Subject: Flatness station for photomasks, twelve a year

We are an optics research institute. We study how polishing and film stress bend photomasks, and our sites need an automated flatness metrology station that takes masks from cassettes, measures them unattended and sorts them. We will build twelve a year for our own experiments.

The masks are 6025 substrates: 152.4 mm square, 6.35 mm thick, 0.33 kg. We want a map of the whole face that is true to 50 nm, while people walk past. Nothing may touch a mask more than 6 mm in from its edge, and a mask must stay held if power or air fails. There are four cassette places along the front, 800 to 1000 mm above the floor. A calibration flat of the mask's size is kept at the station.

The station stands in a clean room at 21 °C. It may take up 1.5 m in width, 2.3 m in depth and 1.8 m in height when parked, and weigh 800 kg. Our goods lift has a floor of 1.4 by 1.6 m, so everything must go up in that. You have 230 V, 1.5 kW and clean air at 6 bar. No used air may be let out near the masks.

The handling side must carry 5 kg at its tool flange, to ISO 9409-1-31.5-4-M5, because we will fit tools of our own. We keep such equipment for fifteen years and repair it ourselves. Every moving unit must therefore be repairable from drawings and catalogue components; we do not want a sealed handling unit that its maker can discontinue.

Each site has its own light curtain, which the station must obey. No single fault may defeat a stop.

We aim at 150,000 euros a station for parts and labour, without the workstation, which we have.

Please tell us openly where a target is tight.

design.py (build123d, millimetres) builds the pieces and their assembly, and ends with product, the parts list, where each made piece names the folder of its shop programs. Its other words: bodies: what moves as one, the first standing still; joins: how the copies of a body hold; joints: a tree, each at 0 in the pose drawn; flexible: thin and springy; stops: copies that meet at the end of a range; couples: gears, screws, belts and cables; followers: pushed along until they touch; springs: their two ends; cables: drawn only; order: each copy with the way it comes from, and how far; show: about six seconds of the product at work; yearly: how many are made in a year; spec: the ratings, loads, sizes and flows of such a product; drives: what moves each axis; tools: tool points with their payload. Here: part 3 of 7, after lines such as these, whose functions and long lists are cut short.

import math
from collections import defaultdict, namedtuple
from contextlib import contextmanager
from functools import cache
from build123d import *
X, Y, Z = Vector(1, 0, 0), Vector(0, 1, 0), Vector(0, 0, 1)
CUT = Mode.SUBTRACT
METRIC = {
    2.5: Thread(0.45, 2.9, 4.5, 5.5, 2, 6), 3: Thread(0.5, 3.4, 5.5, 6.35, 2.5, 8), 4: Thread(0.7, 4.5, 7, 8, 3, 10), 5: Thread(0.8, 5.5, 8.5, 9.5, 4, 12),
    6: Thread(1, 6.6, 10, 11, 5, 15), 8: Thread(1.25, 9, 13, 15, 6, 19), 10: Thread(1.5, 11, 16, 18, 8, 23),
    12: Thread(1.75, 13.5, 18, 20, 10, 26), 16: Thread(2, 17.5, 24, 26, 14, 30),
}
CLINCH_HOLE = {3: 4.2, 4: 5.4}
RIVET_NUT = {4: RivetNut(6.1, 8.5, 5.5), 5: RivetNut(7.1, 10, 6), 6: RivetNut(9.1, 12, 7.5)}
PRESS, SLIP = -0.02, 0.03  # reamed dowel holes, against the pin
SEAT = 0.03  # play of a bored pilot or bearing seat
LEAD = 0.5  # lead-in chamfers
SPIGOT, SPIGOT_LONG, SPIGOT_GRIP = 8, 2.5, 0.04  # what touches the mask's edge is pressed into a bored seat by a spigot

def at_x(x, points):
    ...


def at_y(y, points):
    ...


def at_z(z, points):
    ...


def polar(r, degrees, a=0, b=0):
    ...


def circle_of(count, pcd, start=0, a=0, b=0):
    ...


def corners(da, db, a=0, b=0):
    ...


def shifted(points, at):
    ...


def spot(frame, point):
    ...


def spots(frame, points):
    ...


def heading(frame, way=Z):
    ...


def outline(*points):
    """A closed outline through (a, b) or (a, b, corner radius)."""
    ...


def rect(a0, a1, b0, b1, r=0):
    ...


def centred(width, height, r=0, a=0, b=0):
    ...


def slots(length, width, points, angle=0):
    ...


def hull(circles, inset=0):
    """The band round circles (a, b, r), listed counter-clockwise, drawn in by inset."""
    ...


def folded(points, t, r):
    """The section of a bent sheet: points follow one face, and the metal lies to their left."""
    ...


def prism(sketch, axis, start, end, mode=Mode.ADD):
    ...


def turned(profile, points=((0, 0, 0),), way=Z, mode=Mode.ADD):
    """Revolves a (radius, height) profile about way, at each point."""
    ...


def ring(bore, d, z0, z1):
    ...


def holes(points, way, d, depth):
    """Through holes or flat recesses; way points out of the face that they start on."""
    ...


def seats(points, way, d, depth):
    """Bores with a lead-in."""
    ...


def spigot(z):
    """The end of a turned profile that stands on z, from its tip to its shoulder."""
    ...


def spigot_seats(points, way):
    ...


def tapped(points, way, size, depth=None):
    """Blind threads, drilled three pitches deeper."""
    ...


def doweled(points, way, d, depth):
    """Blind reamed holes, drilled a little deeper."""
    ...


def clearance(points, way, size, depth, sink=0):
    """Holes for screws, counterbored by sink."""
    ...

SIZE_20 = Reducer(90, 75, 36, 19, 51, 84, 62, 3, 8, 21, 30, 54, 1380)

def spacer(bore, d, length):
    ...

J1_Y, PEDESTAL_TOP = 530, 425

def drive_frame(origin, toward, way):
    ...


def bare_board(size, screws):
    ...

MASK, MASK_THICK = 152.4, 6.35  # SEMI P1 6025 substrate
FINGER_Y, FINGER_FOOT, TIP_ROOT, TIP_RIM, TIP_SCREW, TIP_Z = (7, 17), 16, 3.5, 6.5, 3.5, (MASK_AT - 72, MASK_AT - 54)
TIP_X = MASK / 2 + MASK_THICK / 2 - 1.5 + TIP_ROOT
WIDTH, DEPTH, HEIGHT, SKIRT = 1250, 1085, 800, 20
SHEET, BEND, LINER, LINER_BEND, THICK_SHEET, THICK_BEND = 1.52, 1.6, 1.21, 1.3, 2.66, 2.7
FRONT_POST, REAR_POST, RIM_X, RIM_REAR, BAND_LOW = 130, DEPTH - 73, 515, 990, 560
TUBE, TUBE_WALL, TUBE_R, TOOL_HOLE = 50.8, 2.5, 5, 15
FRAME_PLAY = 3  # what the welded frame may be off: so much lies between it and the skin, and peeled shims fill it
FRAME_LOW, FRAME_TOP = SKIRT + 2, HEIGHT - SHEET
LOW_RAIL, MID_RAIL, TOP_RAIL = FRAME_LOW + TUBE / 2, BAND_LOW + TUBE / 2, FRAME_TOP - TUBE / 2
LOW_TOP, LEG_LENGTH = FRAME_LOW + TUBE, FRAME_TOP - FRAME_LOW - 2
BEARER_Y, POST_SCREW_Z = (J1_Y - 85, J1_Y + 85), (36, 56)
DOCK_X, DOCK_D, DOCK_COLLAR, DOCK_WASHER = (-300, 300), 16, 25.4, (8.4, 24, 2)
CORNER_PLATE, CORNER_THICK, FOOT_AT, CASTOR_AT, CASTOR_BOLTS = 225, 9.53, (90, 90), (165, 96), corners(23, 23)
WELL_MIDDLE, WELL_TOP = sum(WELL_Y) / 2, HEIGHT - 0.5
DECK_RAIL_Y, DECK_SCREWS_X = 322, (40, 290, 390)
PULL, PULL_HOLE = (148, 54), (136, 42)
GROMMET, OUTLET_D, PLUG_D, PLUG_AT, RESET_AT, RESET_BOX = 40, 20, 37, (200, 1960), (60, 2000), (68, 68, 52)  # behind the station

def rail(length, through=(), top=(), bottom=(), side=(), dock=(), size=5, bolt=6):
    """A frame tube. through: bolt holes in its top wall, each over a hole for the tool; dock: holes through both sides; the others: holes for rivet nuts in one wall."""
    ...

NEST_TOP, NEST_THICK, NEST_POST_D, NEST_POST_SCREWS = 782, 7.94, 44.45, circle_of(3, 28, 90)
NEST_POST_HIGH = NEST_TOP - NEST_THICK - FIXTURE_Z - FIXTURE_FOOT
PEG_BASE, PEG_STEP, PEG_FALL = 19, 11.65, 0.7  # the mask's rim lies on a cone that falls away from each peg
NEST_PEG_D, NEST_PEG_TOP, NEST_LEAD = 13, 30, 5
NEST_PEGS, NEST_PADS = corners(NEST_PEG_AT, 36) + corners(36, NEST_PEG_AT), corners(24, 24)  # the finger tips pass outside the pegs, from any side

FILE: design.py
@cache
def make_nest_post():
    with BuildPart() as post:
        turned(ring(0, NEST_POST_D, 0, NEST_POST_HIGH))
        tapped(at_z(0, NEST_POST_SCREWS), -Z, 4)
        tapped(at_z(NEST_POST_HIGH, NEST_POST_SCREWS), Z, 4)
    return post.part


@cache
def make_nest_plate():
    a, b = 95, 70
    with BuildPart() as plate:
        prism(outline(*((x, y, 8) for x, y in ((a, -b), (a, b), (b, a), (-b, a), (-a, b), (-a, -b), (-b, -a), (b, -a)))), Z, -NEST_THICK, 0)
        prism(slots(72, 22, [(0, -59), (0, 59)]), Z, -NEST_THICK, 0, CUT)
        prism(slots(72, 22, [(-59, 0), (59, 0)], 90), Z, -NEST_THICK, 0, CUT)
        clearance(at_z(0, NEST_POST_SCREWS), Z, 4, NEST_THICK, 4.5)
        spigot_seats(at_z(0, NEST_PEGS), Z)
        clearance(at_z(0, NEST_PEGS), Z, 4, NEST_THICK)
        holes(at_z(0, NEST_PADS), Z, 3, NEST_THICK)
    return plate.part


@cache
def make_nest_peg():
    r = NEST_PEG_D / 2
    with BuildPart() as peg:
        turned([(0, -SPIGOT_LONG), *spigot(0), (PEG_BASE / 2, 0), (PEG_BASE / 2, PEG_STEP - PEG_FALL), (r, PEG_STEP), (r, PEG_STEP + 3), (r - NEST_LEAD, NEST_PEG_TOP), (0, NEST_PEG_TOP)])
        tapped([(0, 0, -SPIGOT_LONG)], -Z, 4, 12.5)
    return peg.part


@cache
def make_nest_pad():
    with BuildPart() as pad:
        turned([(1.7, 0), (8, 0), (8, 5), (6, 8), (3.1, 8), (3.1, 4), (1.7, 4)])
    return pad.part


# Electrics
CONTROLLER, CONTROLLER_X, CONTROLLER_BOLTS_X = (250, 420, 200), -410, (-550, -270)
CONTROLLER_SOCKETS = {"arm": -100, "pendant": -60, "signals": -20, "safety": 20, "control power": 60, "motor power": 100}
CONTROLLER_EARTH, CONTROLLER_THREAD = Vector(90, CONTROLLER[1] / 2, 80), 13
PANEL_FACE, PANEL_RETURN, PANEL_Y = 440, 45, (205, 925)
PANEL_BOLT_X, PANEL_TOP_X, PANEL_ROOF, PANEL_SHIM = PANEL_FACE - 28, PANEL_FACE + 60, 110, FRAME_PLAY
PANEL_TOP = BAND_LOW - PANEL_SHIM - THICK_SHEET
DIN_Z, DIN_HALF, DIN_SCREWS = (430, 280), 165, (-155, 0, 155)
DIN_Y, RAIL_HIGH = 400, 7.5
INTERFACE_BOARD, INTERFACE_AT, INTERFACE_HOLES = (120, 80), (720, 430), corners(55, 35)
SENSOR_PLUGS, SUPPLY_PLUG, SIGNAL_PLUG = [(x, -30) for x in (-36, -18, 0, 18, 40)], (-40, 30), (28, 30)
AIR_SET_AT, AIR_SET_SCREWS = (760, 260), [(-30, 30), (30, 30)]
PANEL_PORT, EARTH_AT, EARTH_THICK, LUG_BARREL = (620, 170), (500, 140), 0.8, Vector(0, 19, 2)


@cache
def make_controller():
    wide, deep, high = CONTROLLER
    with BuildPart() as controller:
        prism(centred(wide, deep, 4), Z, 0, high)
        prism(centred(wide + 56, 220, 4), Z, 0, 3)
        prism(slots(60, 6, [(x, 25 + 14 * k) for x in (-75, 0, 75) for k in range(6)]), Y, -deep / 2, 2 - deep / 2, CUT)
        turned(ring(0, 34, 0, 22), at_y(deep / 2, [(x, 150) for x in CONTROLLER_SOCKETS.values()]), Y)
        holes([CONTROLLER_EARTH], Y, 5, CONTROLLER_THREAD)
        clearance([(x - CONTROLLER_X, y - J1_Y, 3) for x in CONTROLLER_BOLTS_X for y in BEARER_Y], Z, 5, 3)
    return controller.part


def rail_screws(y, heights):
    return [(y + along, z) for z in heights for along in DIN_SCREWS]


def panel_screws():
    return rail_screws(DIN_Y, DIN_Z) + shifted(AIR_SET_SCREWS, AIR_SET_AT)


@cache
def make_electrical_panel():
    """Its top flange roofs the switchgear against what falls through the slots of the well."""
    back = PANEL_FACE - PANEL_RETURN
    with BuildPart() as panel:
        prism(folded([(back, LOW_TOP), (PANEL_FACE, LOW_TOP), (PANEL_FACE, PANEL_TOP), (PANEL_FACE + PANEL_ROOF, PANEL_TOP)], THICK_SHEET, THICK_BEND), Y, *PANEL_Y)
        clearance([(PANEL_BOLT_X, y, LOW_TOP + THICK_SHEET) for y in BEARER_Y], Z, 5, THICK_SHEET)
        clearance([(PANEL_TOP_X, WELL_MIDDLE + s * DECK_RAIL_Y, PANEL_TOP) for s in (-1, 1)], -Z, 5, THICK_SHEET)
        holes(at_x(PANEL_FACE, panel_screws()), X, RIVET_NUT[4].hole, THICK_SHEET)
        holes(at_x(PANEL_FACE, shifted(INTERFACE_HOLES, INTERFACE_AT)), X, CLINCH_HOLE[3], THICK_SHEET)
        holes(at_x(PANEL_FACE, [EARTH_AT]), X, 5, THICK_SHEET)
        holes(at_x(PANEL_FACE, [PANEL_PORT]), X, GROMMET, THICK_SHEET)
    return panel.part

@cache
def make_din_rail():
    """EN 60715, 35 x 7.5; along x."""
    with BuildPart() as part:
        prism(outline((-13.5, 0), (13.5, 0), (13.5, 6.5), (17.5, 6.5), (17.5, RAIL_HIGH), (12.5, RAIL_HIGH), (12.5, 1), (-12.5, 1), (-12.5, RAIL_HIGH), (-17.5, RAIL_HIGH), (-17.5, 6.5), (-13.5, 6.5)), X, -DIN_HALF, DIN_HALF)
        clearance([(x, 0, 1) for x in DIN_SCREWS], Z, 4, 1)
    return part.part


def terminal_count(wide):
    return min(int(wide // 9), 10)


@cache
def make_rail_device(wide, high, deep):
    """A case that clips on the mounting rail, with a row of terminals at its top and its bottom."""
    h, step = high / 2, 0.72 * deep
    with BuildPart() as device:
        prism(outline((-h, 4), (h, 4), (h, step), (h - 14, step), (h - 14, deep), (14 - h, deep), (14 - h, step), (-h, step)), X, -wide / 2, wide / 2)
        prism(outline((-16.8, 3), (16.8, 3), (16.8, 6.5), (17.5, 6.5), (17.5, RAIL_HIGH), (-17.5, RAIL_HIGH), (-17.5, 6.5), (-16.8, 6.5)), X, -wide / 2, wide / 2, CUT)
        count = terminal_count(wide)
        holes([((k - (count - 1) / 2) * 8, s * (h - 7), step) for k in range(count) for s in (-1, 1)], Z, 4.6, 3)
    return device.part


@cache
def make_earth_lug():
    with BuildPart() as lug:
        prism(hull([(0, 0, 5), (0, 12, 2)]), Z, 0, EARTH_THICK)
        turned(ring(0, 4, -9, 0), [LUG_BARREL], Y)
        holes([(0, 0, EARTH_THICK)], Z, 5.3, EARTH_THICK)
    return lug.part


@cache
def make_interface_board():
    return bare_board(INTERFACE_BOARD, INTERFACE_HOLES)


@cache
def make_air_set():
    with BuildPart() as air:
        prism(rect(-40, 40, -22, 40, 4), Z, 0, 3)
        prism(centred(44, 40, 4), Z, 3, 46)
        turned([(0, -100), (12, -100), (18, -85), (18, 0), (14, 0), (14, 58), (0, 58)], [(0, 0, 25)], Y)
        turned(ring(0, 36, 46, 62))
        turned(ring(0, 12, -34, 34), [(0, 0, 25)], X)
        clearance(at_z(3, AIR_SET_SCREWS), Z, 4, 3)
    return air.part


# ---------------------------------------------------------------- the interferometer

# Stand, isolators and tilt: behind the covers
STAND_HALF, STAND_Y, STAND_TOP = 540, (1110, 1900), 500
STAND_LEG_X, STAND_LEG_Y = STAND_HALF - TUBE / 2, (STAND_Y[0] + TUBE / 2, STAND_Y[1] - TUBE / 2)
STAND_MIDDLE, STAND_RAIL = sum(STAND_Y) / 2, STAND_TOP - TUBE / 2
DUCT_SCREW_Z, DUCT_DEEP, DUCT_SOCKETS, DUCT_EXHAUST = (240, 420), 100, {"workstation": (582, 320), "host": (582, 270)}, (582, 420)
PILLAR_Y, PILLAR_D, DRIVER_PANEL_SCREWS = (1180, 1630), 19.05, (1290, 1540)
ISOLATOR_PLATE, ISOLATOR_AT, ISOLATOR_BOLTS, ISOLATOR_HIGH, ISOLATOR_R = 170, 90, corners(52, 52, 6, 6), 76, 56
CRADLE_Z, CRADLE_THICK = STAND_TOP + CORNER_THICK + ISOLATOR_HIGH, 12.7
CRADLE_TOP, RIB_LENGTH, RIBS_Y = CRADLE_Z + CRADLE_THICK, 760, (1187, 1744)
ISOLATORS = [(sx * (STAND_HALF - ISOLATOR_AT - 6), y) for sx in (-1, 1) for y in (STAND_Y[0] + ISOLATOR_AT + 6, STAND_Y[1] - ISOLATOR_AT - 6)]
# If the air fails, set screws in the cradle's ears land on posts beside the isolators, before the stage's lips reach a mask that the arm holds
CRADLE_STOPS, CRADLE_POST, CRADLE_DROP = [(math.copysign(STAND_HALF - 18.5, x), y) for x, y in ISOLATORS], 45, 0.5
PILLOW_HIGH, PILLOW_BOLTS, PILLOW_WIDE, PIVOT_X, PIVOT_Y, PIVOT_D = 33.3, (-47.5, 47.5), 31, 350, 1215, 20
PIVOT_Z, LUG_THICK, LUG_SCREWS = CRADLE_TOP + PILLOW_HIGH, 25.4, (-27, 27)
LUG_X = PIVOT_X - PILLOW_WIDE / 2 - LUG_THICK / 2
JACK_AT, JACK_BOLTS, JACK_PAD = (0, 1810), corners(38, 38), 6.2
JACK_BUTTON, JACK_CROWN, JACK_STUD = (24, 10), 150, (10, 12)  # the crown's radius keeps the table's 1.7 kN at 580 MPa
TABLE_HALF, TABLE_TOP, TABLE_THICK, TABLE_SINK, TABLE_EARTH = 560, 745, 76.2, 31.2, (400, 1880)
TABLE_LOW = TABLE_TOP - TABLE_THICK

# Optics, in coordinates that start at the reference face and dip toward the mask
LEAN, AXIS_Z, REFERENCE_Y = 2, 1107, 1566
OPTIC = Pos(0, REFERENCE_Y, AXIS_Z) * Rot(LEAN, 0, 0)
UPRIGHT_X, UPRIGHT_THICK, UPRIGHT_Y, UPRIGHT_TOP = 495, 50.8, (1690, 1890), 1063
UPRIGHT_MID = UPRIGHT_X + UPRIGHT_THICK / 2
UPRIGHT_BOLTS, PAN_SCREWS_Y, UPRIGHT_SCREWS = (1720, 1860), (1800, 1865), [(1872, 788), (1872, 856)]
BED_TOP, BED_THICK, BED_Y = -215, 25.4, (46, 312)
BED_SCREWS = [(y, BED_TOP - BED_THICK / 2) for y in (150, 215, 290)]
BED_RIB_X, BED_RIB_Y, BED_RIB_SCREWS_Y, BED_RIB_BOLTS_Y = (-130, 130), (56, 280), (135, 255), (1660, 1820)
GLASS_D, FLAT_THICK, LENS_EDGE, CELL_D, CELL_LIP, CLEAR_D, CLAMP_THICK = 280, 44, 16, 320, 4, 268, 4.76
CUSHION, CUSHION_FREE = 2, 3  # foam between the collimator and its clamp ring, as squeezed and as cut
CELL_DEEP = FLAT_THICK + CUSHION
PAD_R, PAD_ANGLE, SEAT_PAD, PRESSURE_PAD = (134.5, 138.5), 10, 1, 2.5  # the reference flat is pinched at three places only
LENS_SAGS, LENS_INDEX = (27, 7), 1.515
LENS_RADII = [((CLEAR_D / 2) ** 2 + sag ** 2) / (2 * sag) for sag in LENS_SAGS]
FOCAL_LENGTH = 1 / (LENS_INDEX - 1) / (sum(1 / r for r in LENS_RADII) - (1 - 1 / LENS_INDEX) * (sum(LENS_SAGS) + LENS_EDGE) / math.prod(LENS_RADII))
CLAMP_SCREWS, SHIFTERS = circle_of(3, 300, 30), circle_of(3, 300, 90)
SHIFTER_LENGTH, SHIFTER_THREAD, SHIFTER_STROKE = 28, 11, 0.015
BULKHEAD_Y, BULKHEAD_THICK, BULKHEAD_HALF, BULKHEAD_TOP = CELL_DEEP + CLAMP_THICK + SHIFTER_LENGTH, 25.4, 180, 172
BULKHEAD_BACK, BULKHEAD_BOLTS, BULKHEAD_DOWELS = BULKHEAD_Y + BULKHEAD_THICK, (-150, 0, 150), (-100, 100)
FLEXURE, FLEXURE_WIDE, FLEXURE_THICK, FLEXURE_WASHER, FLEXURE_POST = 75, 15, 0.76, 1, 15.875
FLEXURE_Y, THIRDS = CELL_DEEP + CLAMP_THICK + FLEXURE_WASHER, [Rot(0, a, 0) for a in (0, 120, 240)]
FLEXURE_ROOT = CLAMP_SCREWS[2]
FLEXURE_ENDS = [(p.X, p.Z) for third in THIRDS for p in spots(third, at_y(0, shifted([FLEXURE_ROOT], (FLEXURE, 0))))]
BEZEL_Y, BEZEL_THICK, BEZEL_POSTS, BEZEL_TUBE, APERTURE = -12, 6.35, corners(135, 128), (12.7, 3), (117, 102, 35)
BEZEL_SCREWS = [*corners(110, 100), (-40, 120)]
MIRROR = Pos(0, 214, 0) * Rot(0, 0, -45)  # its face is y = 0
MIRROR_SIZE, MIRROR_PLATE, MIRROR_GAP, MIRROR_BACK, MIRROR_BOLTS, MIRROR_DOWELS = (230, 170, 15), 9.53, 3, 19.05, (-50, 50), (-32, 32)
MIRROR_STAND_Y, MIRROR_PULL = MIRROR_SIZE[2] + MIRROR_PLATE + MIRROR_GAP, [(-52, -52), (52, -52), (0, 48)]
MIRROR_PUSH = shifted(MIRROR_PULL, (0, 11))
BEAM_Y, SOURCE_GAP, SOURCE_THICK = MIRROR.position.Y, 30, 12.7
SOURCE_BOLTS, SOURCE_DOWELS = (-440, -310), (-420, -330)
LASER_AT, LASER_CASE, LASER_SCREWS = (350, 150), (110, 90, 55), corners(62, 35)  # outside the baffle, with its heat
SPLITTER_X, LENS_X, LASER_X, CAMERA_Z, MOUNT_PITCH = -330, -425, -462, 118, 16
BED_HOLE = (-380, 280)

# The baffle and its lid make a closed box, sealed to bed and bulkhead by foam
# The purge's 5.8 litres a minute leave by one vent, which holds the box 40 Pa over the room
BAFFLE_X, BAFFLE_Y, BAFFLE_Z = (-492.5, 200), (BULKHEAD_BACK + CUSHION, BED_Y[1] - 4), (BED_TOP + CUSHION, 186)
DOORWAY, SEAL_STRIP, BAFFLE_VENT, BAFFLE_VENT_D, FIBRE_HOLE, FIBRE = CELL_D + 6, 10, (-100, -190), 5, 10, 3
BAFFLE_FOOT, BAFFLE_SCREW = (26, 24, 3.04), (16, 0)
BAFFLE_FEET = [Pos(BAFFLE_X[1], y, BAFFLE_Z[0]) for y in (130, 285)] + [Pos(x, BAFFLE_Y[0], BAFFLE_Z[0]) * Rot(0, 0, -90) for x in (-470, -220)]
BAFFLE_SCREWS = [(p.X, p.Y) for foot in BAFFLE_FEET for p in [spot(foot, BAFFLE_SCREW)]]
PURGE_AT, PURGE_CASE, PURGE_WINDOW, PURGE_SCREWS, PURGE_TAP = (210, 60), (100, 70, 30), (64, 36), corners(42, 27), (210, 140)

# Covers
SHIELD_HALF, SHIELD_Y, SHIELD_Z, FLAP_LENGTH, FLAP_LEAN, SHIELD_THICK = 566, 1572, (905, 1343), 255, 13, THICK_SHEET
SHIELD_BACK, SHIELD_SCREWS_X, SHIELD_SCREWS_Z = SHIELD_Y + SHIELD_THICK, (-372, 372), (931, 1327)
FLAP, FLAP_SCREWS = Pos(0, SHIELD_Y, SHIELD_Z[1]) * Rot(-FLAP_LEAN, 0, 0), [(x, 0, 196) for x in SHIELD_SCREWS_X]
HOOD_HALF, HOOD_FRONT, HOOD_Z, HOOD_LIP = 184, 1532, (928, 1340), 1279
GAUGE_AT, GAUGE_D, GAUGE_BODY, GAUGE_PORT = (477, 1211), 120, 114, (479, 1128)
GAUGE_SCREW = (GAUGE_AT[0], 1305)
HOUSING_HALF, HOUSING_REAR, HOUSING_TOP, HOUSING_SEAM = 551, 1905, 1320, 1108
HOUSING_SCREWS = [(1887, 1118), (1606, 1190)]
HOUSING_PLAY = 0.8  # between cover and pan, but for a nylon washer at each screw
PAN_HALF = HOUSING_HALF - SHEET - HOUSING_PLAY
VENT_AT, VENT_SIZE, VENT_SCREWS = (385, 1795), (250, 170), corners(112, 72)
APRON_GAP, APRON_HALF, APRON_Z, APRON_ARCH = 16, 585, (TABLE_TOP + 3, 945), (280, 867)
APRON_Y, ARCH_SCREWS = SHIELD_BACK + APRON_GAP, [(x, APRON_ARCH[1] + 10) for x in (-263, 263)]
APRON_POST, APRON_POSTS_X, APRON_POST_TOP, APRON_SCREW_Z = 25.4, (-530, -322, 322, 530), 900, (774, 887)
APRON_POST_Y = APRON_Y + SHEET + APRON_POST / 2
CABINET_X, CABINET_Y, CABINET_DEEP, CABINET_PULL = 707, (DEPTH + 2, 1680), 118, (1380, 675)
CABINET_SCREWS = [(1202, 777), (1541, 777), (1110, 662), (1658, 662), (1134, 139), (1634, 139)]
CABINET_FRAME, GUSSETS_Y, CABINET_EARTH = 4.76, (1160, 1383, 1607), (650, 120)
CABINET_FRAME_X = CABINET_X - SHEET - CABINET_FRAME
DRIVER_DIN_Z, DRIVER_DIN_Y, DRIVER_EARTH_AT = (350, 190), sum(DRIVER_PANEL_SCREWS) / 2, (1270, 90)
DRIVER_PORT, DRIVER_OUTLET = (DRIVER_DIN_Y, 100), (673, 110)
DRIVER_BOX_Y, DRIVER_BOX_Z = (DRIVER_DIN_Y - 180, DRIVER_DIN_Y + 180), (FRAME_LOW + 8, STAND_TOP - 8)
CABLE_ARM_SCREWS = [(UPRIGHT_MID + x, TABLE_TOP + 22) for x in (-12, 12)]

# Mask stage
STAGE_RAILS_Y, STAGE_RAIL, STAGE_RAIL_HALF, STAGE_RAIL_SCREWS = (1190, 1350), (25.4, 12.7), 505, (-480, -260, 260, 480)  # as long as the mill travels
STAGE_BASE, STAGE_BASE_THICK, STAGE_BASE_SCREWS_X = (-228, 175, 1115, 1520), 19.05, (-195, 155)
STAGE_LOW = TABLE_TOP + STAGE_RAIL[1]
STAGE_TOP = STAGE_LOW + STAGE_BASE_THICK
SWING_Y, SWING_Z, SWING_SHAFT, SWING_FLAT, SWING_BEARING = 1458, 896, 25.4, 8, (20, 37, 9)
BLOCK_X, BLOCK_THICK, BLOCK_BOLTS, TONGUE_SCREWS = 120, 19.05, (-24, 24), (-90, -30, 30, 90)
SWING_DRIVE = drive_frame((STAGE_BASE[0], SWING_Y, SWING_Z), -Z, X)
SWING_HUB_X, BRACKET_SCREWS = STAGE_BASE[0] + SIZE_20.length, [(SWING_Y + y, STAGE_TOP - STAGE_BASE_THICK / 2) for y in (-40, 0, 40)]
BLOCK_DOWELS, BRACKET_DOWELS = [(BLOCK_THICK / 2, y) for y in (-10, 10)], [(SWING_Y + y, STAGE_TOP - STAGE_BASE_THICK / 2) for y in (-20, 20)]
HUB_LENGTH, SHAFT_END, KEY_AT, FLAT_HALF = 49, 13, 32, BLOCK_X - 6
KEY, KEY_LENGTH, KEY_FLOOR, KEY_ROOF = 6, 32, 6.5, 12.8  # DIN 6885 A, from the shaft's axis
GUARD_SCREWS = [(0, -45), (0, 45)]
STOP_ARM, STOP_POST, STOP_BOLTS, STOP_FACE = 36, 25.4, (-36, -6), -30  # from the swing axis
STOP_TIP = (SWING_FLAT + (STOP_ARM - 4) * math.sin(math.radians(LEAN))) / math.cos(math.radians(LEAN))
FRAME_Z, FRAME_THICK = SWING_Z + SWING_FLAT, 12.7
FRAME_FACE = FRAME_Z + FRAME_THICK
PLATE, PLATE_Y, PLATE_Z, PLATE_WALL, PLATE_WEB = (345, 341), 1257.5, (906, 972), 6, 12
MASK_Y, WEB_Z = 1250, PLATE_Z[1] - PLATE_WEB
PLATE_PLUG, PLATE_SCREWS = (PLATE[0] / 2, 1133, WEB_Z - 6), [(-65, 1155), (75, 1410)]
GIMBAL_Z, GIMBAL, GIMBAL_LUG, GIMBAL_SCREWS = (FRAME_FACE + WEB_Z) / 2, 40, 10, (-13, 13)
GIMBAL_LUG_AT = GIMBAL / 2 + 0.05 + GIMBAL_LUG / 2
TRIM_ARM, TRIM_SCREWS, SPRING_SEAT, ANVIL_Z = 110, corners(11.5, 11.5), 3, WEB_Z - 3
TRIM_THREAD, TRIM_THREAD_DEEP = 2.5, 4  # NEMA 11: four M2.5 on a 23 square
TRIM_AT, TRIM_SPRINGS = [(0, MASK_Y + TRIM_ARM), (TRIM_ARM, MASK_Y)], [(0, MASK_Y - TRIM_ARM), (-TRIM_ARM, MASK_Y)]
PEG_NECK, PEG_LIP_D, PEG_LIP, PEG_TOP, PEG_SCREW = (10, 11.4), 17, 19.9, 22.5, 14  # the lip lies 2 over the mask
MASK_SEAT, MASK_SLIDE, MASK_CARRY = PEG_STEP - 0.1, 40, 1.15  # the arm slides the mask in under the lips, just over its seats
STAGE_PEGS = [(s * x, MASK_Y + y) for s in (-1, 1) for x, y in ((44, MASK / 2 + 5.8), (MASK / 2 + 6.3, 52))]
MASK_REST_Y, MASK_REST_WIDE, MASK_REST_SCREW = MASK_Y - MASK / 2 + 0.3, 14, 7
MASK_REST_SCREWS = [(0, MASK_REST_Y - y) for y in (8, 22)]
REST_POSTS, REST_D, REST_PAD = [(s * x, y) for s in (-1, 1) for x, y in ((92, 1135), (142, 1318), (142, 1385))], 19.05, 4
DRUM_D, DRUM_WALL, DRUM_SCREWS = 152.4, 9.5, circle_of(3, 143, 90)

# Case of the calibration flat, which has a mask's size and stands in four spools on the lid
CASE, CASE_AT, CASE_DEEP, CASE_WALL, CASE_LID = (335, 302), Vector(-367, 1400, 1109), 85, 13, 6.35
CASE_LEGS, CASE_LEG_D, CASE_LEG_LENGTH, CASE_LID_SCREWS = [(-50, 113), (-88, -116), (98, -116)], 31.75, 105, corners(148, 132)
HANDLE_X, HANDLE_HALF = (-148, 148), 58
CASE_PLUG, CASE_RIM_SCREWS = (CASE[0] / 2, 60, 103), {"top": [(x, CASE_WALL / 2, CASE[1] / 2) for x in (-77, 77)], "side": [(CASE[0] / 2, CASE_WALL / 2, 14)]}
CASE_SPOOLS, CASE_FLAT_Y = [(-44, -TIP_X), (44, -TIP_X), (-TIP_X - 0.3, 40), (TIP_X + 0.3, 40)], CASE_DEEP - FINGER_Y[0]
CASE_POSTS_X, CASE_POST_TOP, CASE_POST_SCREWS = (-490, -430), 1040, (975, 1015)
CASE_POST_Y = CASE_AT.Y + CASE_DEEP + CASE_LID + APRON_POST / 2


@cache
def make_stand_leg():
    length = STAND_TOP - FRAME_LOW
    return rail(length, side=[z - FRAME_LOW - length / 2 for z in DUCT_SCREW_Z])


@cache
def make_stand_cross_rail():
    return rail(2 * STAND_LEG_X - TUBE, dock=DOCK_X)


@cache
def make_dock_pin():
    """Locates the stand on the handler: it passes through a low rail of each, and a screw draws each rail against its collar."""
    half, r, collar = (STAND_Y[0] - DEPTH + SHEET) / 2, DOCK_D / 2 - 0.05, DOCK_COLLAR / 2
    end = half + TUBE - 0.3
    side = [(0, end), (r - 2, end), (r, end - 8), (r, half), (collar, half)]
    with BuildPart() as pin:
        turned([*side, *((a, -z) for a, z in side[::-1])])
        for way in (Z, -Z):
            tapped([way * end], way, 8, 21)
    return pin.part


@cache
def make_stand_side_rail():
    return rail(STAND_LEG_Y[1] - STAND_LEG_Y[0] - TUBE, through=[y - STAND_MIDDLE for y in PILLAR_Y], top=[y - STAND_MIDDLE for y in DRIVER_PANEL_SCREWS])


@cache
def make_isolator_plate():
    half = ISOLATOR_PLATE / 2
    with BuildPart() as plate:
        prism(centred(2 * half, 2 * half, 8), Z, 0, CORNER_THICK)
        holes(at_z(CORNER_THICK, ISOLATOR_BOLTS), Z, 6, CORNER_THICK)
    return plate.part


@cache
def make_isolator():
    with BuildPart() as isolator:
        prism(centred(128, 128, 10), Z, 0, 5)
        turned([(0, 5), (ISOLATOR_R, 5), (ISOLATOR_R, 56, 8), (38, 62), (38, ISOLATOR_HIGH), (0, ISOLATOR_HIGH)])
        holes([(0, 0, ISOLATOR_HIGH)], Z, 12, 22)
        clearance(at_z(5, shifted(ISOLATOR_BOLTS, (-6, -6))), Z, 6, 5)
    return isolator.part


def pillow_bolts():
    return [(s * PIVOT_X, PIVOT_Y + y) for s in (-1, 1) for y in PILLOW_BOLTS]


@cache
def make_cradle():
    with BuildPart() as cradle:
        prism(rect(-490, 490, STAND_Y[0] + 35, STAND_Y[1] - 35, 30), Z, CRADLE_Z, CRADLE_TOP)
        for x, y in CRADLE_STOPS:
            prism(rect(x - math.copysign(50, x), x + math.copysign(13, x), y - 16, y + 16, 6), Z, CRADLE_Z, CRADLE_TOP)
        prism(outline((-400, 1300, 30), (-300, 1300, 30), (-270, 1230, 30), (270, 1230, 30), (300, 1300, 30), (400, 1300, 30), (400, 1712, 40), (-400, 1712, 40)), Z, CRADLE_Z, CRADLE_TOP, CUT)
        clearance(at_z(CRADLE_TOP, ISOLATORS), Z, 12, CRADLE_THICK)
        holes(at_z(CRADLE_TOP, pillow_bolts()), Z, 10, CRADLE_THICK)
        holes(at_z(CRADLE_TOP, [JACK_AT]), Z, 74, CRADLE_THICK)
        holes(at_z(CRADLE_TOP, CRADLE_STOPS), Z, 8, CRADLE_THICK)
        holes(at_z(CRADLE_TOP, shifted(JACK_BOLTS, JACK_AT)), Z, 6, CRADLE_THICK)
    return cradle.part


@cache
def make_cradle_rib():
    """Welded under the cradle, it carries pivots and jack to the isolators."""
    return rail(RIB_LENGTH)


@cache
def make_cradle_post():
    """Welded on an isolator's plate, under a set screw of the cradle."""
    with BuildPart() as post:
        turned(ring(0, PILLAR_D, 0, CRADLE_POST))
    return post.part


@cache
def make_pillow_block():
    """UCP204, about its bore, which lies along x."""
    with BuildPart() as block:
        prism(rect(-63.5, 63.5, -PILLOW_HIGH, 14 - PILLOW_HIGH), X, -19, 19)
        prism(hull([(0, 0, 31), (-24, 7 - PILLOW_HIGH, 6), (24, 7 - PILLOW_HIGH, 6)]), X, -12, 12)
        turned([(0, -12), (14.55, -12), (14.55, -4.05), (17.05, -4.05), (17.05, 4.05), (14.55, 4.05), (14.55, 12), (0, 12)], way=X, mode=CUT)
        clearance([(0, y, 14 - PILLOW_HIGH) for y in PILLOW_BOLTS], Z, 10, 14)
    return block.part


@cache
def make_pillow_insert():
    w = PILLOW_WIDE / 2
    with BuildPart() as insert:
        turned([(PIVOT_D / 2, -w), (14.5, -w), (14.5, -4), (17, -4), (17, 4), (14.5, 4), (14.5, w), (PIVOT_D / 2, w)], way=X)
    return insert.part


@cache
def make_pivot_pin():
    """A slip fit in lug and bearing; a set screw in the lug holds it, and its thread takes a puller."""
    length, r = LUG_THICK + PILLOW_WIDE + 2, PIVOT_D / 2 - 0.005
    with BuildPart() as pin:
        turned([(0, -4), (12.5, -4), (12.5, 0), (r, 0), (r, length - 3), (r - 1, length), (0, length)])
        tapped([(0, 0, -4)], -Z, 6)
    return pin.part


@cache
def make_pivot_lug():
    top = TABLE_LOW - PIVOT_Z
    with BuildPart() as lug:
        prism(outline((-35, top), (-35, top - 14, 2), (-17, top - 14, 4), (-17, -17, 12), (17, -17, 12), (17, top - 14, 4), (35, top - 14, 2), (35, top)), X, -LUG_THICK / 2, LUG_THICK / 2)
        seats([(-LUG_THICK / 2, 0, 0)], -X, PIVOT_D + SEAT, LUG_THICK)
        holes([(0, -17, 0)], -Y, 5, 17)
        clearance([(0, y, top) for y in LUG_SCREWS], Z, 6, 14)
    return lug.part


@cache
def make_jack_case():
    with BuildPart() as jack:
        prism(centred(92, 92, 6), Z, 0, 10)
        turned([(0, -190), (28, -190), (28, -90), (36, -90), (36, 0), (0, 0)])
        turned(ring(0, 44, 10, 30))
        holes([(0, 0, 30)], Z, 20.06, 110)
        clearance(at_z(10, JACK_BOLTS), Z, 6, 10)
    return jack.part


@cache
def make_push_rod(d, length):
    """The ram of a screw actuator; its ball end touches z = 0."""
    with BuildPart() as rod:
        turned(ring(0, d, -length, -d / 2))
        with Locations((0, 0, -d / 2)):
            Sphere(d / 2)
    return rod.part


@cache
def make_jack_ram():
    with BuildPart() as ram:
        turned(ring(0, 20, -110, -JACK_BUTTON[1]))
        holes([(0, 0, -JACK_BUTTON[1])], Z, JACK_STUD[0], JACK_STUD[1] + 3)
    return ram.part


@cache
def make_jack_button():
    """Screwed into the ram; its greased crown touches z = 0."""
    r, high, (stud, length) = JACK_BUTTON[0] / 2, JACK_BUTTON[1], JACK_STUD
    rim = math.sqrt(JACK_CROWN ** 2 - r ** 2) - JACK_CROWN
    with BuildPart() as button:
        with BuildSketch(Plane.XZ):
            with BuildLine():
                TangentArc((0, 0), (r, rim), tangent=(1, 0))
                Polyline((r, rim), (r, -high), (stud / 2, -high), (stud / 2, -high - length), (0, -high - length), (0, 0))
            make_face()
        revolve(axis=Axis.Z)
    return button.part


@cache
def make_jack_pad():
    """Hardened and ground, for the ram's crown."""
    with BuildPart() as pad:
        prism(centred(80, 50, 6), Z, -JACK_PAD, 0)
        clearance([(x, 0, 0) for x in (-28, 28)], Z, 6, JACK_PAD)
    return pad.part


def table_bolts():
    """What is bolted to the table from below, by size."""
    return {10: [(s * UPRIGHT_MID, y) for s in (-1, 1) for y in UPRIGHT_BOLTS],
            8: [(x, y) for x in BED_RIB_X for y in BED_RIB_BOLTS_Y] + [(x, APRON_POST_Y) for x in APRON_POSTS_X] + [(x, CASE_POST_Y) for x in CASE_POSTS_X]}


def lug_screws():
    return [(s * LUG_X, PIVOT_Y + y) for s in (-1, 1) for y in LUG_SCREWS]


@cache
def make_table():
    with BuildPart() as table:
        prism(rect(-TABLE_HALF, TABLE_HALF, *STAND_Y, 6), Z, TABLE_LOW, TABLE_TOP)
        for size, points in table_bolts().items():
            holes(at_z(TABLE_LOW, points), -Z, METRIC[size].head + 3.2, TABLE_SINK)
            clearance(at_z(TABLE_LOW, points), -Z, size, TABLE_THICK)
        tapped(at_z(TABLE_TOP, [TABLE_EARTH]), Z, 5)
        tapped(at_z(TABLE_LOW, lug_screws() + [(x, JACK_AT[1]) for x in (-28, 28)]), -Z, 6)
        tapped(at_z(TABLE_TOP, [(x, y) for x in STAGE_RAIL_SCREWS for y in STAGE_RAILS_Y]), Z, 6)
    return table.part


def upright(way):
    front, rear = UPRIGHT_Y
    low, high = sorted((way * UPRIGHT_X, way * (UPRIGHT_X + UPRIGHT_THICK)))
    with BuildPart() as part:
        prism(outline((front, TABLE_TOP), (rear, TABLE_TOP), (rear, UPRIGHT_TOP), (1775, UPRIGHT_TOP), (1755, 905, 25), (front, 905)), X, low, high)
        clearance(spots(OPTIC, at_x(way * (UPRIGHT_X + UPRIGHT_THICK), BED_SCREWS)), X * way, 8, UPRIGHT_THICK, 10.8)
        tapped([(way * UPRIGHT_MID, y, TABLE_TOP) for y in UPRIGHT_BOLTS], -Z, 10)
        tapped([(way * UPRIGHT_MID, y, UPRIGHT_TOP) for y in PAN_SCREWS_Y], Z, 5)
        if way > 0:
            tapped(at_y(rear, CABLE_ARM_SCREWS), Y, 5)
            tapped(at_x(high, UPRIGHT_SCREWS), X, 5, 14)
    return part.part


@cache
def make_left_upright():
    return upright(-1)


@cache
def make_right_upright():
    return upright(1)


def on_bed(bulkhead, mirror, source):
    """Places under the bulkhead, the mirror's stand and the source plate."""
    stand = [spot(MIRROR, (x, MIRROR_STAND_Y + MIRROR_BACK / 2, 0)) for x in mirror]
    return [(x, BULKHEAD_Y + BULKHEAD_THICK / 2) for x in bulkhead] + [(p.X, p.Y) for p in stand] + [(x, BEAM_Y + SOURCE_GAP + SOURCE_THICK / 2) for x in source]


def bed_bolts():
    return on_bed(BULKHEAD_BOLTS, MIRROR_BOLTS, SOURCE_BOLTS)


def bed_dowels():
    return on_bed(BULKHEAD_DOWELS, MIRROR_DOWELS, SOURCE_DOWELS)


def bed_rib_screws():
    return [(x, y) for x in BED_RIB_X for y in BED_RIB_SCREWS_Y]


@cache
def make_bed_rib():
    """Two tie the bed to the table behind the reference flat, so that flat and mask move as one."""
    front, rear = (spot(OPTIC, (0, y, BED_TOP - BED_THICK)) for y in BED_RIB_Y)
    with BuildPart() as rib:
        prism(outline((front.Y, TABLE_TOP), (rear.Y, TABLE_TOP), (rear.Y, rear.Z), (front.Y, front.Z)), X, -BED_THICK / 2, BED_THICK / 2)
        tapped(spots(OPTIC, [(0, y, BED_TOP - BED_THICK) for y in BED_RIB_SCREWS_Y]), heading(OPTIC), 6)
        tapped([(0, y, TABLE_TOP) for y in BED_RIB_BOLTS_Y], -Z, 8)
    return rib.part


@cache
def make_optics_bed():
    with BuildPart() as bed:
        prism(rect(-UPRIGHT_X, UPRIGHT_X, *BED_Y), Z, BED_TOP - BED_THICK, BED_TOP)
        clearance(at_z(BED_TOP - BED_THICK, bed_bolts()), -Z, 6, BED_THICK, 7.4)
        clearance(at_z(BED_TOP, bed_rib_screws()), Z, 6, BED_THICK, 7.4)
        doweled(at_z(BED_TOP, bed_dowels()), Z, 5 + PRESS, 8.5)
        tapped(at_z(BED_TOP, BAFFLE_SCREWS + shifted(LASER_SCREWS, LASER_AT)), Z, 4)
        holes(at_z(BED_TOP, [BED_HOLE]), Z, 12, BED_THICK)
        for way in (-1, 1):
            tapped(at_x(way * UPRIGHT_X, BED_SCREWS), X * way, 8)
    return bed.part


@cache
def make_bulkhead():
    with BuildPart() as bulkhead:
        prism(outline((-BULKHEAD_HALF, BED_TOP), (BULKHEAD_HALF, BED_TOP), (BULKHEAD_HALF, BULKHEAD_TOP, 30), (-BULKHEAD_HALF, BULKHEAD_TOP, 30)), Y, BULKHEAD_Y, BULKHEAD_BACK)
        holes([(0, BULKHEAD_BACK, 0)], Y, CLEAR_D, BULKHEAD_THICK)
        seats([(0, BULKHEAD_BACK, 0)], Y, GLASS_D + 0.3, LENS_EDGE + CUSHION)
        tapped(at_y(BULKHEAD_BACK, CLAMP_SCREWS), Y, 5)
        clearance(at_y(BULKHEAD_BACK, SHIFTERS), Y, 5, BULKHEAD_THICK)
        tapped(at_y(BULKHEAD_Y, BEZEL_POSTS + FLEXURE_ENDS), -Y, 5, 15)
        tapped([(x, BULKHEAD_Y + BULKHEAD_THICK / 2, BED_TOP) for x in BULKHEAD_BOLTS], -Z, 6)
        doweled([(x, BULKHEAD_Y + BULKHEAD_THICK / 2, BED_TOP) for x in BULKHEAD_DOWELS], -Z, 5 + SLIP, 9)
    return bulkhead.part


@cache
def make_reference_cell():
    seat, front = GLASS_D / 2 + 0.15, -SEAT_PAD - CELL_LIP
    with BuildPart() as cell:
        turned([(CLEAR_D / 2, front), (CELL_D / 2 - 1, front), (CELL_D / 2, front + 1), (CELL_D / 2, CELL_DEEP), (seat + LEAD, CELL_DEEP), (seat, CELL_DEEP - LEAD), (seat, -SEAT_PAD), (CLEAR_D / 2, -SEAT_PAD)], way=Y)
        tapped(at_y(CELL_DEEP, CLAMP_SCREWS + SHIFTERS), Y, 5)
    return cell.part


@cache
def make_clamp_ring():
    with BuildPart() as clamp:
        turned(ring(CLEAR_D, CELL_D, 0, CLAMP_THICK), way=Y)
        clearance(at_y(CLAMP_THICK, CLAMP_SCREWS + SHIFTERS), Y, 5, CLAMP_THICK)
    return clamp.part


@cache
def make_glass_cushion():
    with BuildPart() as cushion:
        turned(ring(CLEAR_D, GLASS_D, 0, CUSHION_FREE), way=Y)
    return cushion.part


def glass_pad(thick):
    """An arc against the flat's face, near its lowest point."""
    with BuildPart() as pad:
        turned(ring(2 * PAD_R[0], 2 * PAD_R[1], 0, thick), way=Y)
        prism(outline((0, 0), polar(GLASS_D, 270 - PAD_ANGLE / 2), polar(GLASS_D, 270 + PAD_ANGLE / 2)), Y, 0, thick, Mode.INTERSECT)
    return pad.part


@cache
def make_seat_pad():
    return glass_pad(SEAT_PAD)


@cache
def make_pressure_pad():
    return glass_pad(PRESSURE_PAD)


@cache
def make_flexure():
    """Three of these leaves, each on a tangent, carry the reference cell's weight and leave it free along the beam."""
    ends = [FLEXURE_ROOT, *shifted([FLEXURE_ROOT], (FLEXURE, 0))]
    with BuildPart() as leaf:
        prism(slots(FLEXURE + FLEXURE_WIDE, FLEXURE_WIDE, shifted([FLEXURE_ROOT], (FLEXURE / 2, 0))), Y, FLEXURE_Y, FLEXURE_Y + FLEXURE_THICK)
        clearance(at_y(FLEXURE_Y, ends), -Y, 5, FLEXURE_THICK)
    return leaf.part


@cache
def make_flexure_post():
    return spacer(METRIC[5].clear, FLEXURE_POST, BULKHEAD_Y - FLEXURE_Y - FLEXURE_THICK)


@cache
def make_reference_flat():
    r = GLASS_D / 2
    with BuildPart() as glass:
        turned([(0, 0), (r - 1, 0), (r, 1), (r, FLAT_THICK - 1), (r - 1, FLAT_THICK), (0, FLAT_THICK)], way=Y)
    return glass.part


@cache
def make_collimator():
    # Its front is an asphere, drawn as the nearest sphere
    r, (front, back) = CLEAR_D / 2, LENS_SAGS
    with BuildPart() as lens:
        with BuildSketch(Plane.XY):
            with BuildLine():
                TangentArc((0, -front), (r, 0), tangent=(1, 0))
                Polyline((r, 0), (GLASS_D / 2, 0), (GLASS_D / 2, LENS_EDGE), (r, LENS_EDGE))
                TangentArc((0, LENS_EDGE + back), (r, LENS_EDGE), tangent=(1, 0))
                Line((0, LENS_EDGE + back), (0, -front))
            make_face()
        revolve(axis=Axis.Y)
    return lens.part


@cache
def make_shifter_case():
    """Three piezo actuators step the reference cell through half a wavelength for each map."""
    with BuildPart() as case:
        turned(ring(0, 18, 3, SHIFTER_LENGTH))
        holes([(0, 0, 3)], -Z, 8.04, 13)
        holes([(0, 0, SHIFTER_LENGTH)], Z, 5, SHIFTER_THREAD)
    return case.part


@cache
def make_shifter_rod():
    with BuildPart() as rod:
        turned([(0, -13), (2.5, -13), (2.5, 0), (6, 0), (6, 2.98), (4, 2.98), (4, 15.98), (0, 15.98)])
    return rod.part


@cache
def make_bezel():
    a, b, c = APERTURE
    with BuildPart() as bezel:
        prism(rect(-178, 178, -172, 166, 5), Y, BEZEL_Y, BEZEL_Y + BEZEL_THICK)
        prism(outline(*((x, z, 8) for x, z in ((a, c - b), (a, b - c), (a - c, b), (c - a, b), (-a, b - c), (-a, c - b), (c - a, -b), (a - c, -b)))), Y, BEZEL_Y, BEZEL_Y + BEZEL_THICK, CUT)
        clearance(at_y(BEZEL_Y, BEZEL_POSTS), -Y, 5, BEZEL_THICK)
        holes(at_y(BEZEL_Y, BEZEL_SCREWS), -Y, 4, BEZEL_THICK)
    return bezel.part


@cache
def make_bezel_post():
    d, wall = BEZEL_TUBE
    with BuildPart() as post:
        turned(ring(d - 2 * wall, d, 0, BULKHEAD_Y - BEZEL_Y - BEZEL_THICK))
    return post.part


@cache
def make_fold_mirror():
    wide, high, thick = MIRROR_SIZE
    with BuildPart() as mirror_glass:
        prism(centred(wide, high, 10), Y, 0, thick)
    return mirror_glass.part


@cache
def make_mirror_plate():
    """Three pairs of push and pull screws in the stand tip and tilt it, until the beam comes back from the reference flat onto the camera's axis."""
    front = MIRROR_SIZE[2]
    with BuildPart() as plate:
        prism(centred(130, 130, 12), Y, front, front + MIRROR_PLATE)
        holes(at_y(front, MIRROR_PULL), -Y, 4, MIRROR_PLATE)
    return plate.part


@cache
def make_mirror_stand():
    front, middle = MIRROR_STAND_Y, MIRROR_STAND_Y + MIRROR_BACK / 2
    with BuildPart() as stand:
        prism(outline((-65, BED_TOP), (65, BED_TOP), (65, 70, 12), (-65, 70, 12)), Y, front, front + MIRROR_BACK)
        clearance(at_y(front, MIRROR_PULL), -Y, 4, MIRROR_BACK)
        holes(at_y(front, MIRROR_PUSH), -Y, 5, MIRROR_BACK)
        tapped([(x, middle, BED_TOP) for x in MIRROR_BOLTS], -Z, 6)
        doweled([(x, middle, BED_TOP) for x in MIRROR_DOWELS], -Z, 5 + SLIP, 9)
    return stand.part


@cache
def make_laser():
    """Its light is coherent over 0.3 mm only. The delay line adds twice the gap between flat and mask, so that the mask's front makes fringes and its back none."""
    with BuildPart() as case:
        prism(centred(*LASER_CASE[:2], 4), Z, 0, LASER_CASE[2])
        prism(centred(LASER_CASE[0] + 28, LASER_CASE[1], 4), Z, 0, 3)
        clearance(at_z(3, LASER_SCREWS), Z, 4, 3)
    return case.part


def mount_screws(x, z=0):
    return [(x, z - MOUNT_PITCH), (x, z + MOUNT_PITCH)]


def source_screws():
    return mount_screws(SPLITTER_X) + mount_screws(LENS_X) + mount_screws(LASER_X) + mount_screws(SPLITTER_X, CAMERA_Z)


@cache
def make_source_plate():
    front = BEAM_Y + SOURCE_GAP
    with BuildPart() as plate:
        prism(outline((-460, BED_TOP), (-290, BED_TOP), (-290, 150, 10), (-365, 150, 10), (-365, 35, 15), (-484, 35, 10), (-484, -30, 10), (-460, -30, 12)), Y, front, front + SOURCE_THICK)
        clearance(at_y(front + SOURCE_THICK, source_screws()), Y, 4, SOURCE_THICK)
        tapped([(x, front + SOURCE_THICK / 2, BED_TOP) for x in SOURCE_BOLTS], -Z, 6)
        doweled([(x, front + SOURCE_THICK / 2, BED_TOP) for x in SOURCE_DOWELS], -Z, 5 + SLIP, 9)
    return plate.part


def beam_mount(thick, bore):
    """A block round the beam, which runs along x; a set screw holds what lies in its bore."""
    with BuildPart() as mount:
        prism(outline((-22, -24, 4), (SOURCE_GAP, -24), (SOURCE_GAP, 24), (-22, 24, 4)), X, -thick / 2, thick / 2)
        seats([(thick / 2, 0, 0)], X, bore + SEAT, thick)
        holes([(0, -22, 0)], -Y, 4, 22)
        tapped(at_y(SOURCE_GAP, mount_screws(0)), Y, 4)
    return mount.part


LASER_D, LENS_D, SPLITTER = 20, 24, 40


@cache
def make_laser_mount():
    return beam_mount(38.1, LASER_D)


@cache
def make_lens_mount():
    return beam_mount(19.05, LENS_D)


@cache
def make_barrel(d, length, window):
    """The fibre's launch or the objective: a tube with a window at its front."""
    with BuildPart() as barrel:
        turned([(0, -length / 2), (d / 2, -length / 2), (d / 2, length / 2), (window / 2, length / 2), (window / 2, length / 2 - 2), (0, length / 2 - 2)], way=X)
    return barrel.part

@cache
def make_splitter_mount():
    with BuildPart() as mount:
        prism(centred(SPLITTER + 6, SPLITTER + 6, 3), Y, SPLITTER / 2, SOURCE_GAP)
        holes(at_y(SOURCE_GAP, mount_screws(0)), Y, 4, SOURCE_GAP - SPLITTER / 2)
    return mount.part


@cache
def make_splitter():
    with BuildPart() as cube:
        Box(SPLITTER, SPLITTER, SPLITTER)
    return cube.part


@cache
def make_camera():
    with BuildPart() as camera:
        prism(centred(56, 2 * SOURCE_GAP, 3), Z, -30, 34)
        turned([(0, -78), (13, -78), (13, -82), (17, -82), (17, -30), (0, -30)])
        holes(at_y(SOURCE_GAP, mount_screws(0)), Y, 4, 9)
    return camera.part


@cache
def make_light_baffle():
    (left, right), front, rear, top = BAFFLE_X, BAFFLE_Y[0] + SHEET, BAFFLE_Y[1], BAFFLE_Z[1]
    with BuildPart() as baffle:
        prism(folded([(right, front), (right, rear), (left, rear), (left, front)], SHEET, BEND), Z, *BAFFLE_Z)
        prism(outline((front, top - BEND), (front + BEND, top), (front, top)), X, left, right, CUT)
        prism(centred(*PURGE_WINDOW, 5, *PURGE_AT), X, right - SHEET, right, CUT)
        clearance(at_x(right, shifted(PURGE_SCREWS, PURGE_AT)), X, 4, SHEET)
        holes(at_x(right, [PURGE_TAP]), X, 8.3, SHEET)
        holes([(left, BEAM_Y, 0)], -X, FIBRE_HOLE, SHEET)
        holes(at_y(rear, [BAFFLE_VENT]), Y, BAFFLE_VENT_D, SHEET)
    return baffle.part


def doorway(wide, low):
    """An arch about the beam."""
    return outline((-wide / 2, low), (wide / 2, low), (wide / 2, wide / 2, wide / 2), (-wide / 2, wide / 2, wide / 2))


@cache
def make_baffle_lid():
    """Roof and front wall, welded to the baffle all along their edges; its arch goes down over the collimator's ring."""
    (front, rear), low, top = BAFFLE_Y, BAFFLE_Z[0], BAFFLE_Z[1] + SHEET
    with BuildPart() as lid:
        prism(folded([(rear, top), (front, top), (front, low)], SHEET, BEND), X, *BAFFLE_X)
        prism(doorway(DOORWAY, low), Y, front, front + SHEET, CUT)
    return lid.part


@cache
def make_baffle_foot():
    long, wide, thick = BAFFLE_FOOT
    with BuildPart() as foot:
        prism(outline((0, -wide / 2), (long, -wide / 2, 5), (long, wide / 2, 5), (0, wide / 2)), Z, 0, thick)
        holes(at_z(thick, [BAFFLE_SCREW]), Z, 5, thick)
    return foot.part


@cache
def make_bed_gasket():
    left, right, front, rear = BAFFLE_X[0] - 2, BAFFLE_X[1] + 4, BULKHEAD_BACK, BED_Y[1]
    with BuildPart() as gasket:
        prism(rect(left, right, front, rear, 2), Z, BED_TOP, BED_TOP + CUSHION_FREE)
        prism(rect(left + SEAL_STRIP, right - SEAL_STRIP, front + SEAL_STRIP, rear - SEAL_STRIP, 5), Z, BED_TOP, BED_TOP + CUSHION_FREE, CUT)
    return gasket.part


@cache
def make_arch_gasket():
    low, inside = BED_TOP + CUSHION_FREE, DOORWAY - 3
    with BuildPart() as gasket:
        prism(doorway(inside + 2 * SEAL_STRIP, low) - doorway(inside, low), Y, BULKHEAD_BACK, BULKHEAD_BACK + CUSHION_FREE)
    return gasket.part


@cache
def make_cavity_sleeve():
    """With a ring of foam, it closes the space between the reference flat and the collimator."""
    with BuildPart() as sleeve:
        turned(ring(CLEAR_D, GLASS_D, CELL_DEEP + CLAMP_THICK + CUSHION, BULKHEAD_Y), way=Y)
    return sleeve.part


@cache
def make_housing_pan():
    half, rear, start, top = PAN_HALF, HOUSING_REAR - SHEET - HOUSING_PLAY, SHEET + BEND, HOUSING_SEAM + 22
    with BuildPart() as pan:
        prism(folded([(-half, top), (-half, UPRIGHT_TOP), (half, UPRIGHT_TOP), (half, top)], SHEET, BEND), Y, SHIELD_BACK + 2, rear - start)
        prism(folded([(rear - 30, UPRIGHT_TOP), (rear, UPRIGHT_TOP), (rear, top)], SHEET, BEND), X, start - half, half - start)
        prism(rect(-498, 275, SHIELD_Y - 20, 1884, 10), Z, UPRIGHT_TOP, UPRIGHT_TOP + SHEET, CUT)
        clearance([(s * UPRIGHT_MID, y, UPRIGHT_TOP + SHEET) for s in (-1, 1) for y in PAN_SCREWS_Y], Z, 5, SHEET)
        for way in (-1, 1):
            prism(rect(SHIELD_BACK + 2, HOUSING_SCREWS[1][0] + 20, top - 1, HOUSING_SCREWS[1][1] + 14), X, way * (half - SHEET), way * half)
            holes(at_x(way * half, HOUSING_SCREWS), X * way, CLINCH_HOLE[4], SHEET)
    return pan.part


@cache
def make_housing_cover():
    half, start = HOUSING_HALF, SHEET + BEND
    with BuildPart() as cover:
        prism(folded([(half, HOUSING_SEAM), (half, HOUSING_TOP), (-half, HOUSING_TOP), (-half, HOUSING_SEAM)], SHEET, BEND), Y, SHIELD_BACK + start, HOUSING_REAR - start)
        prism(folded([(HOUSING_REAR, HOUSING_SEAM), (HOUSING_REAR, HOUSING_TOP), (SHIELD_BACK + SHEET, HOUSING_TOP), (SHIELD_BACK + SHEET, HOUSING_TOP + 19)], SHEET, BEND), X, start - half, half - start)
        prism(centred(VENT_SIZE[0] - 50, VENT_SIZE[1] - 40, 10, *VENT_AT), Z, HOUSING_TOP - SHEET, HOUSING_TOP, CUT)
        holes(at_z(HOUSING_TOP, shifted(VENT_SCREWS, VENT_AT)), Z, CLINCH_HOLE[4], SHEET)
        holes([(x, SHIELD_BACK, SHIELD_SCREWS_Z[1] + 3) for x in SHIELD_SCREWS_X], -Y, CLINCH_HOLE[4], SHEET)
        for way in (-1, 1):
            holes(at_x(way * half, HOUSING_SCREWS), X * way, 5, SHEET)
    return cover.part


@cache
def make_fan_grille():
    with BuildPart() as grille:
        prism(centred(*VENT_SIZE, 4), Z, 0, SHEET)
        prism(slots(56, 5, [(63 * i, 11 * j) for i in (-1, 0, 1) for j in range(-5, 6)]), Z, 0, SHEET, CUT)
        clearance(at_z(SHEET, VENT_SCREWS), Z, 4, SHEET)
    return grille.part


@cache
def make_purge_filter():
    """A trickle of filtered air keeps the baffle a little over room pressure; nothing on the isolated table spins during a measurement."""
    with BuildPart() as case:
        prism(centred(*PURGE_CASE[:2], 6), Z, 0, PURGE_CASE[2])
        prism(centred(*PURGE_WINDOW, 5), Z, 0, 5, CUT)
        holes(at_z(0, PURGE_SCREWS), -Z, 4, 10)
    return case.part


def shield_screws():
    return [(x, z) for x in SHIELD_SCREWS_X for z in (SHIELD_SCREWS_Z[0], SHIELD_SCREWS_Z[1] + 3)]


@cache
def make_shield():
    low, fold = SHIELD_Z
    with BuildPart() as shield:
        prism(folded([polar(FLAP_LENGTH, 90 - FLAP_LEAN, SHIELD_Y, fold), (SHIELD_Y, fold), (SHIELD_Y, low)], SHIELD_THICK, THICK_BEND), X, -SHIELD_HALF, SHIELD_HALF)
        fillet([e for e in shield.edges().filter_by(GeomType.LINE) if e.length < 3 and abs(e.center().Z - fold) > 100], 4)
        prism(rect(2 - HOOD_HALF, HOOD_HALF - 2, HOOD_Z[0] + 2, HOOD_LIP + 4, 3), Y, SHIELD_Y, SHIELD_BACK, CUT)
        clearance(at_y(SHIELD_Y, shield_screws()), -Y, 4, SHIELD_THICK)
        holes(at_y(SHIELD_Y, [GAUGE_AT]), -Y, GAUGE_BODY + 0.5, SHIELD_THICK)
        holes(at_y(SHIELD_Y, [GAUGE_PORT]), -Y, 8.3, SHIELD_THICK)
        clearance(at_y(SHIELD_Y, [GAUGE_SCREW]), -Y, 3, SHIELD_THICK)
        clearance(spots(FLAP, FLAP_SCREWS), heading(FLAP, -Y), 3, SHIELD_THICK)
    return shield.part


HOOD_SLOPE = math.degrees(math.atan2(HOOD_Z[1] - HOOD_LIP, SHIELD_Y - HOOD_FRONT))


@cache
def make_hood():
    """A sloping roof with two cheeks, welded to the shield."""
    roof = Plane((0, HOOD_FRONT, HOOD_LIP), x_dir=X, z_dir=(0, *polar(1, HOOD_SLOPE + 90)))
    length, start = math.hypot(SHIELD_Y - HOOD_FRONT, HOOD_Z[1] - HOOD_LIP) - 5, LINER + LINER_BEND
    inner = lambda along: roof.from_local_coords((0, along, -start))
    section = Plane(roof.origin, x_dir=X, z_dir=-roof.y_dir) * folded([(HOOD_HALF, -start - 1), (HOOD_HALF, 0), (-HOOD_HALF, 0), (-HOOD_HALF, -start - 1)], LINER, LINER_BEND)
    low, high = inner(0), inner(length)
    with BuildPart() as hood:
        extrude(section, amount=length, dir=roof.y_dir)
        for way in (-1, 1):
            prism(outline((low.Y, HOOD_Z[0]), (SHIELD_Y, HOOD_Z[0]), (SHIELD_Y, high.Z), (high.Y, high.Z), (low.Y, low.Z)), X, way * (HOOD_HALF - LINER), way * HOOD_HALF)
    return hood.part


@cache
def make_gauge():
    r = GAUGE_D / 2
    with BuildPart() as gauge:
        turned([(0, -44), (GAUGE_BODY / 2, -44), (GAUGE_BODY / 2, 0), (r, 0), (r, 9), (r - 3, 12), (r - 9, 12), (r - 10, 3), (0, 3)])
    return gauge.part


@cache
def make_gauge_dial():
    with BuildPart() as dial:
        turned(ring(0, GAUGE_D - 20.2, 3, 5))
        prism(outline((-1.2, -28), (1.2, -28), (-12, 26), (-13, 26)), Z, 5, 6.5)
        prism(outline((-46, -16), (46, -16), (30, -37, 20), (0, -50, 40), (-30, -37, 20)), Z, 5, 8)
        for k in range(-5, 6):
            prism(slots(9 if k % 5 == 0 else 5, 0.8, [polar(58, 90 + 7 * k, 0, -28)], 90 + 7 * k), Z, 4.6, 5, CUT)
        for x, y, z in ((-41, 2, 5), (41, 2, 5), (0, -35, 8)):  # the scale's two screws, and the one that sets zero
            turned([(0, 0), (3, 0), (3, 0.8), (2, 1.6), (0, 1.6)], [(x, y, z)])
            prism(centred(7, 0.8, 0, x, y), Z, z + 0.8, z + 1.6, CUT)
    return dial.part


def apron_screws():
    return [(x, z) for x in APRON_POSTS_X for z in APRON_SCREW_Z]


@cache
def make_apron():
    (low, high), (arch, crown) = APRON_Z, APRON_ARCH
    with BuildPart() as apron:
        prism(rect(-APRON_HALF, APRON_HALF, low, high, 3), Y, APRON_Y, APRON_Y + SHEET)
        prism(rect(-arch, arch, low - 10, crown, 3), Y, APRON_Y, APRON_Y + SHEET, CUT)
        clearance(at_y(APRON_Y, apron_screws()), -Y, 4, SHEET)
        clearance(at_y(APRON_Y, ARCH_SCREWS), -Y, 3, SHEET)
        holes([(x, APRON_Y, SHIELD_SCREWS_Z[0]) for x in SHIELD_SCREWS_X], -Y, CLINCH_HOLE[4], SHEET)
    return apron.part


def square_post(top, screws_z, size):
    with BuildPart() as post:
        prism(centred(APRON_POST, APRON_POST), Z, TABLE_TOP, top)
        tapped([(0, 0, TABLE_TOP)], -Z, 8)
        holes([(0, -APRON_POST / 2, z) for z in screws_z], -Y, size, APRON_POST)
    return post.part


@cache
def make_apron_post():
    return square_post(APRON_POST_TOP, APRON_SCREW_Z, 4)


@cache
def make_case_post():
    return square_post(CASE_POST_TOP, CASE_POST_SCREWS, METRIC[5].clear)


@cache
def make_side_cabinet():
    (front, rear), inner, start = CABINET_Y, CABINET_X - CABINET_DEEP, SHEET + BEND
    with BuildPart() as cabinet:
        prism(folded([(inner, front), (CABINET_X, front), (CABINET_X, rear), (inner, rear)], SHEET, BEND), Z, SKIRT, HEIGHT - start)
        prism(folded([(CABINET_X, HEIGHT - 20), (CABINET_X, HEIGHT), (inner, HEIGHT)], SHEET, BEND), Y, front + start, rear - start)
        for y in (front, rear - SHEET):
            prism(rect(inner, CABINET_X - start - 2, HEIGHT - start - 1, HEIGHT), Y, y, y + SHEET)
        prism(centred(*PULL_HOLE, 2, *CABINET_PULL), X, CABINET_X - SHEET, CABINET_X, CUT)
        clearance(at_x(CABINET_X, CABINET_SCREWS), X, 4, SHEET)
        holes(at_y(rear, [CABINET_EARTH]), Y, 5, SHEET)
    return cabinet.part


def pillar_places():
    return [(y, z) for y in PILLAR_Y for z in (LOW_RAIL, STAND_RAIL)]
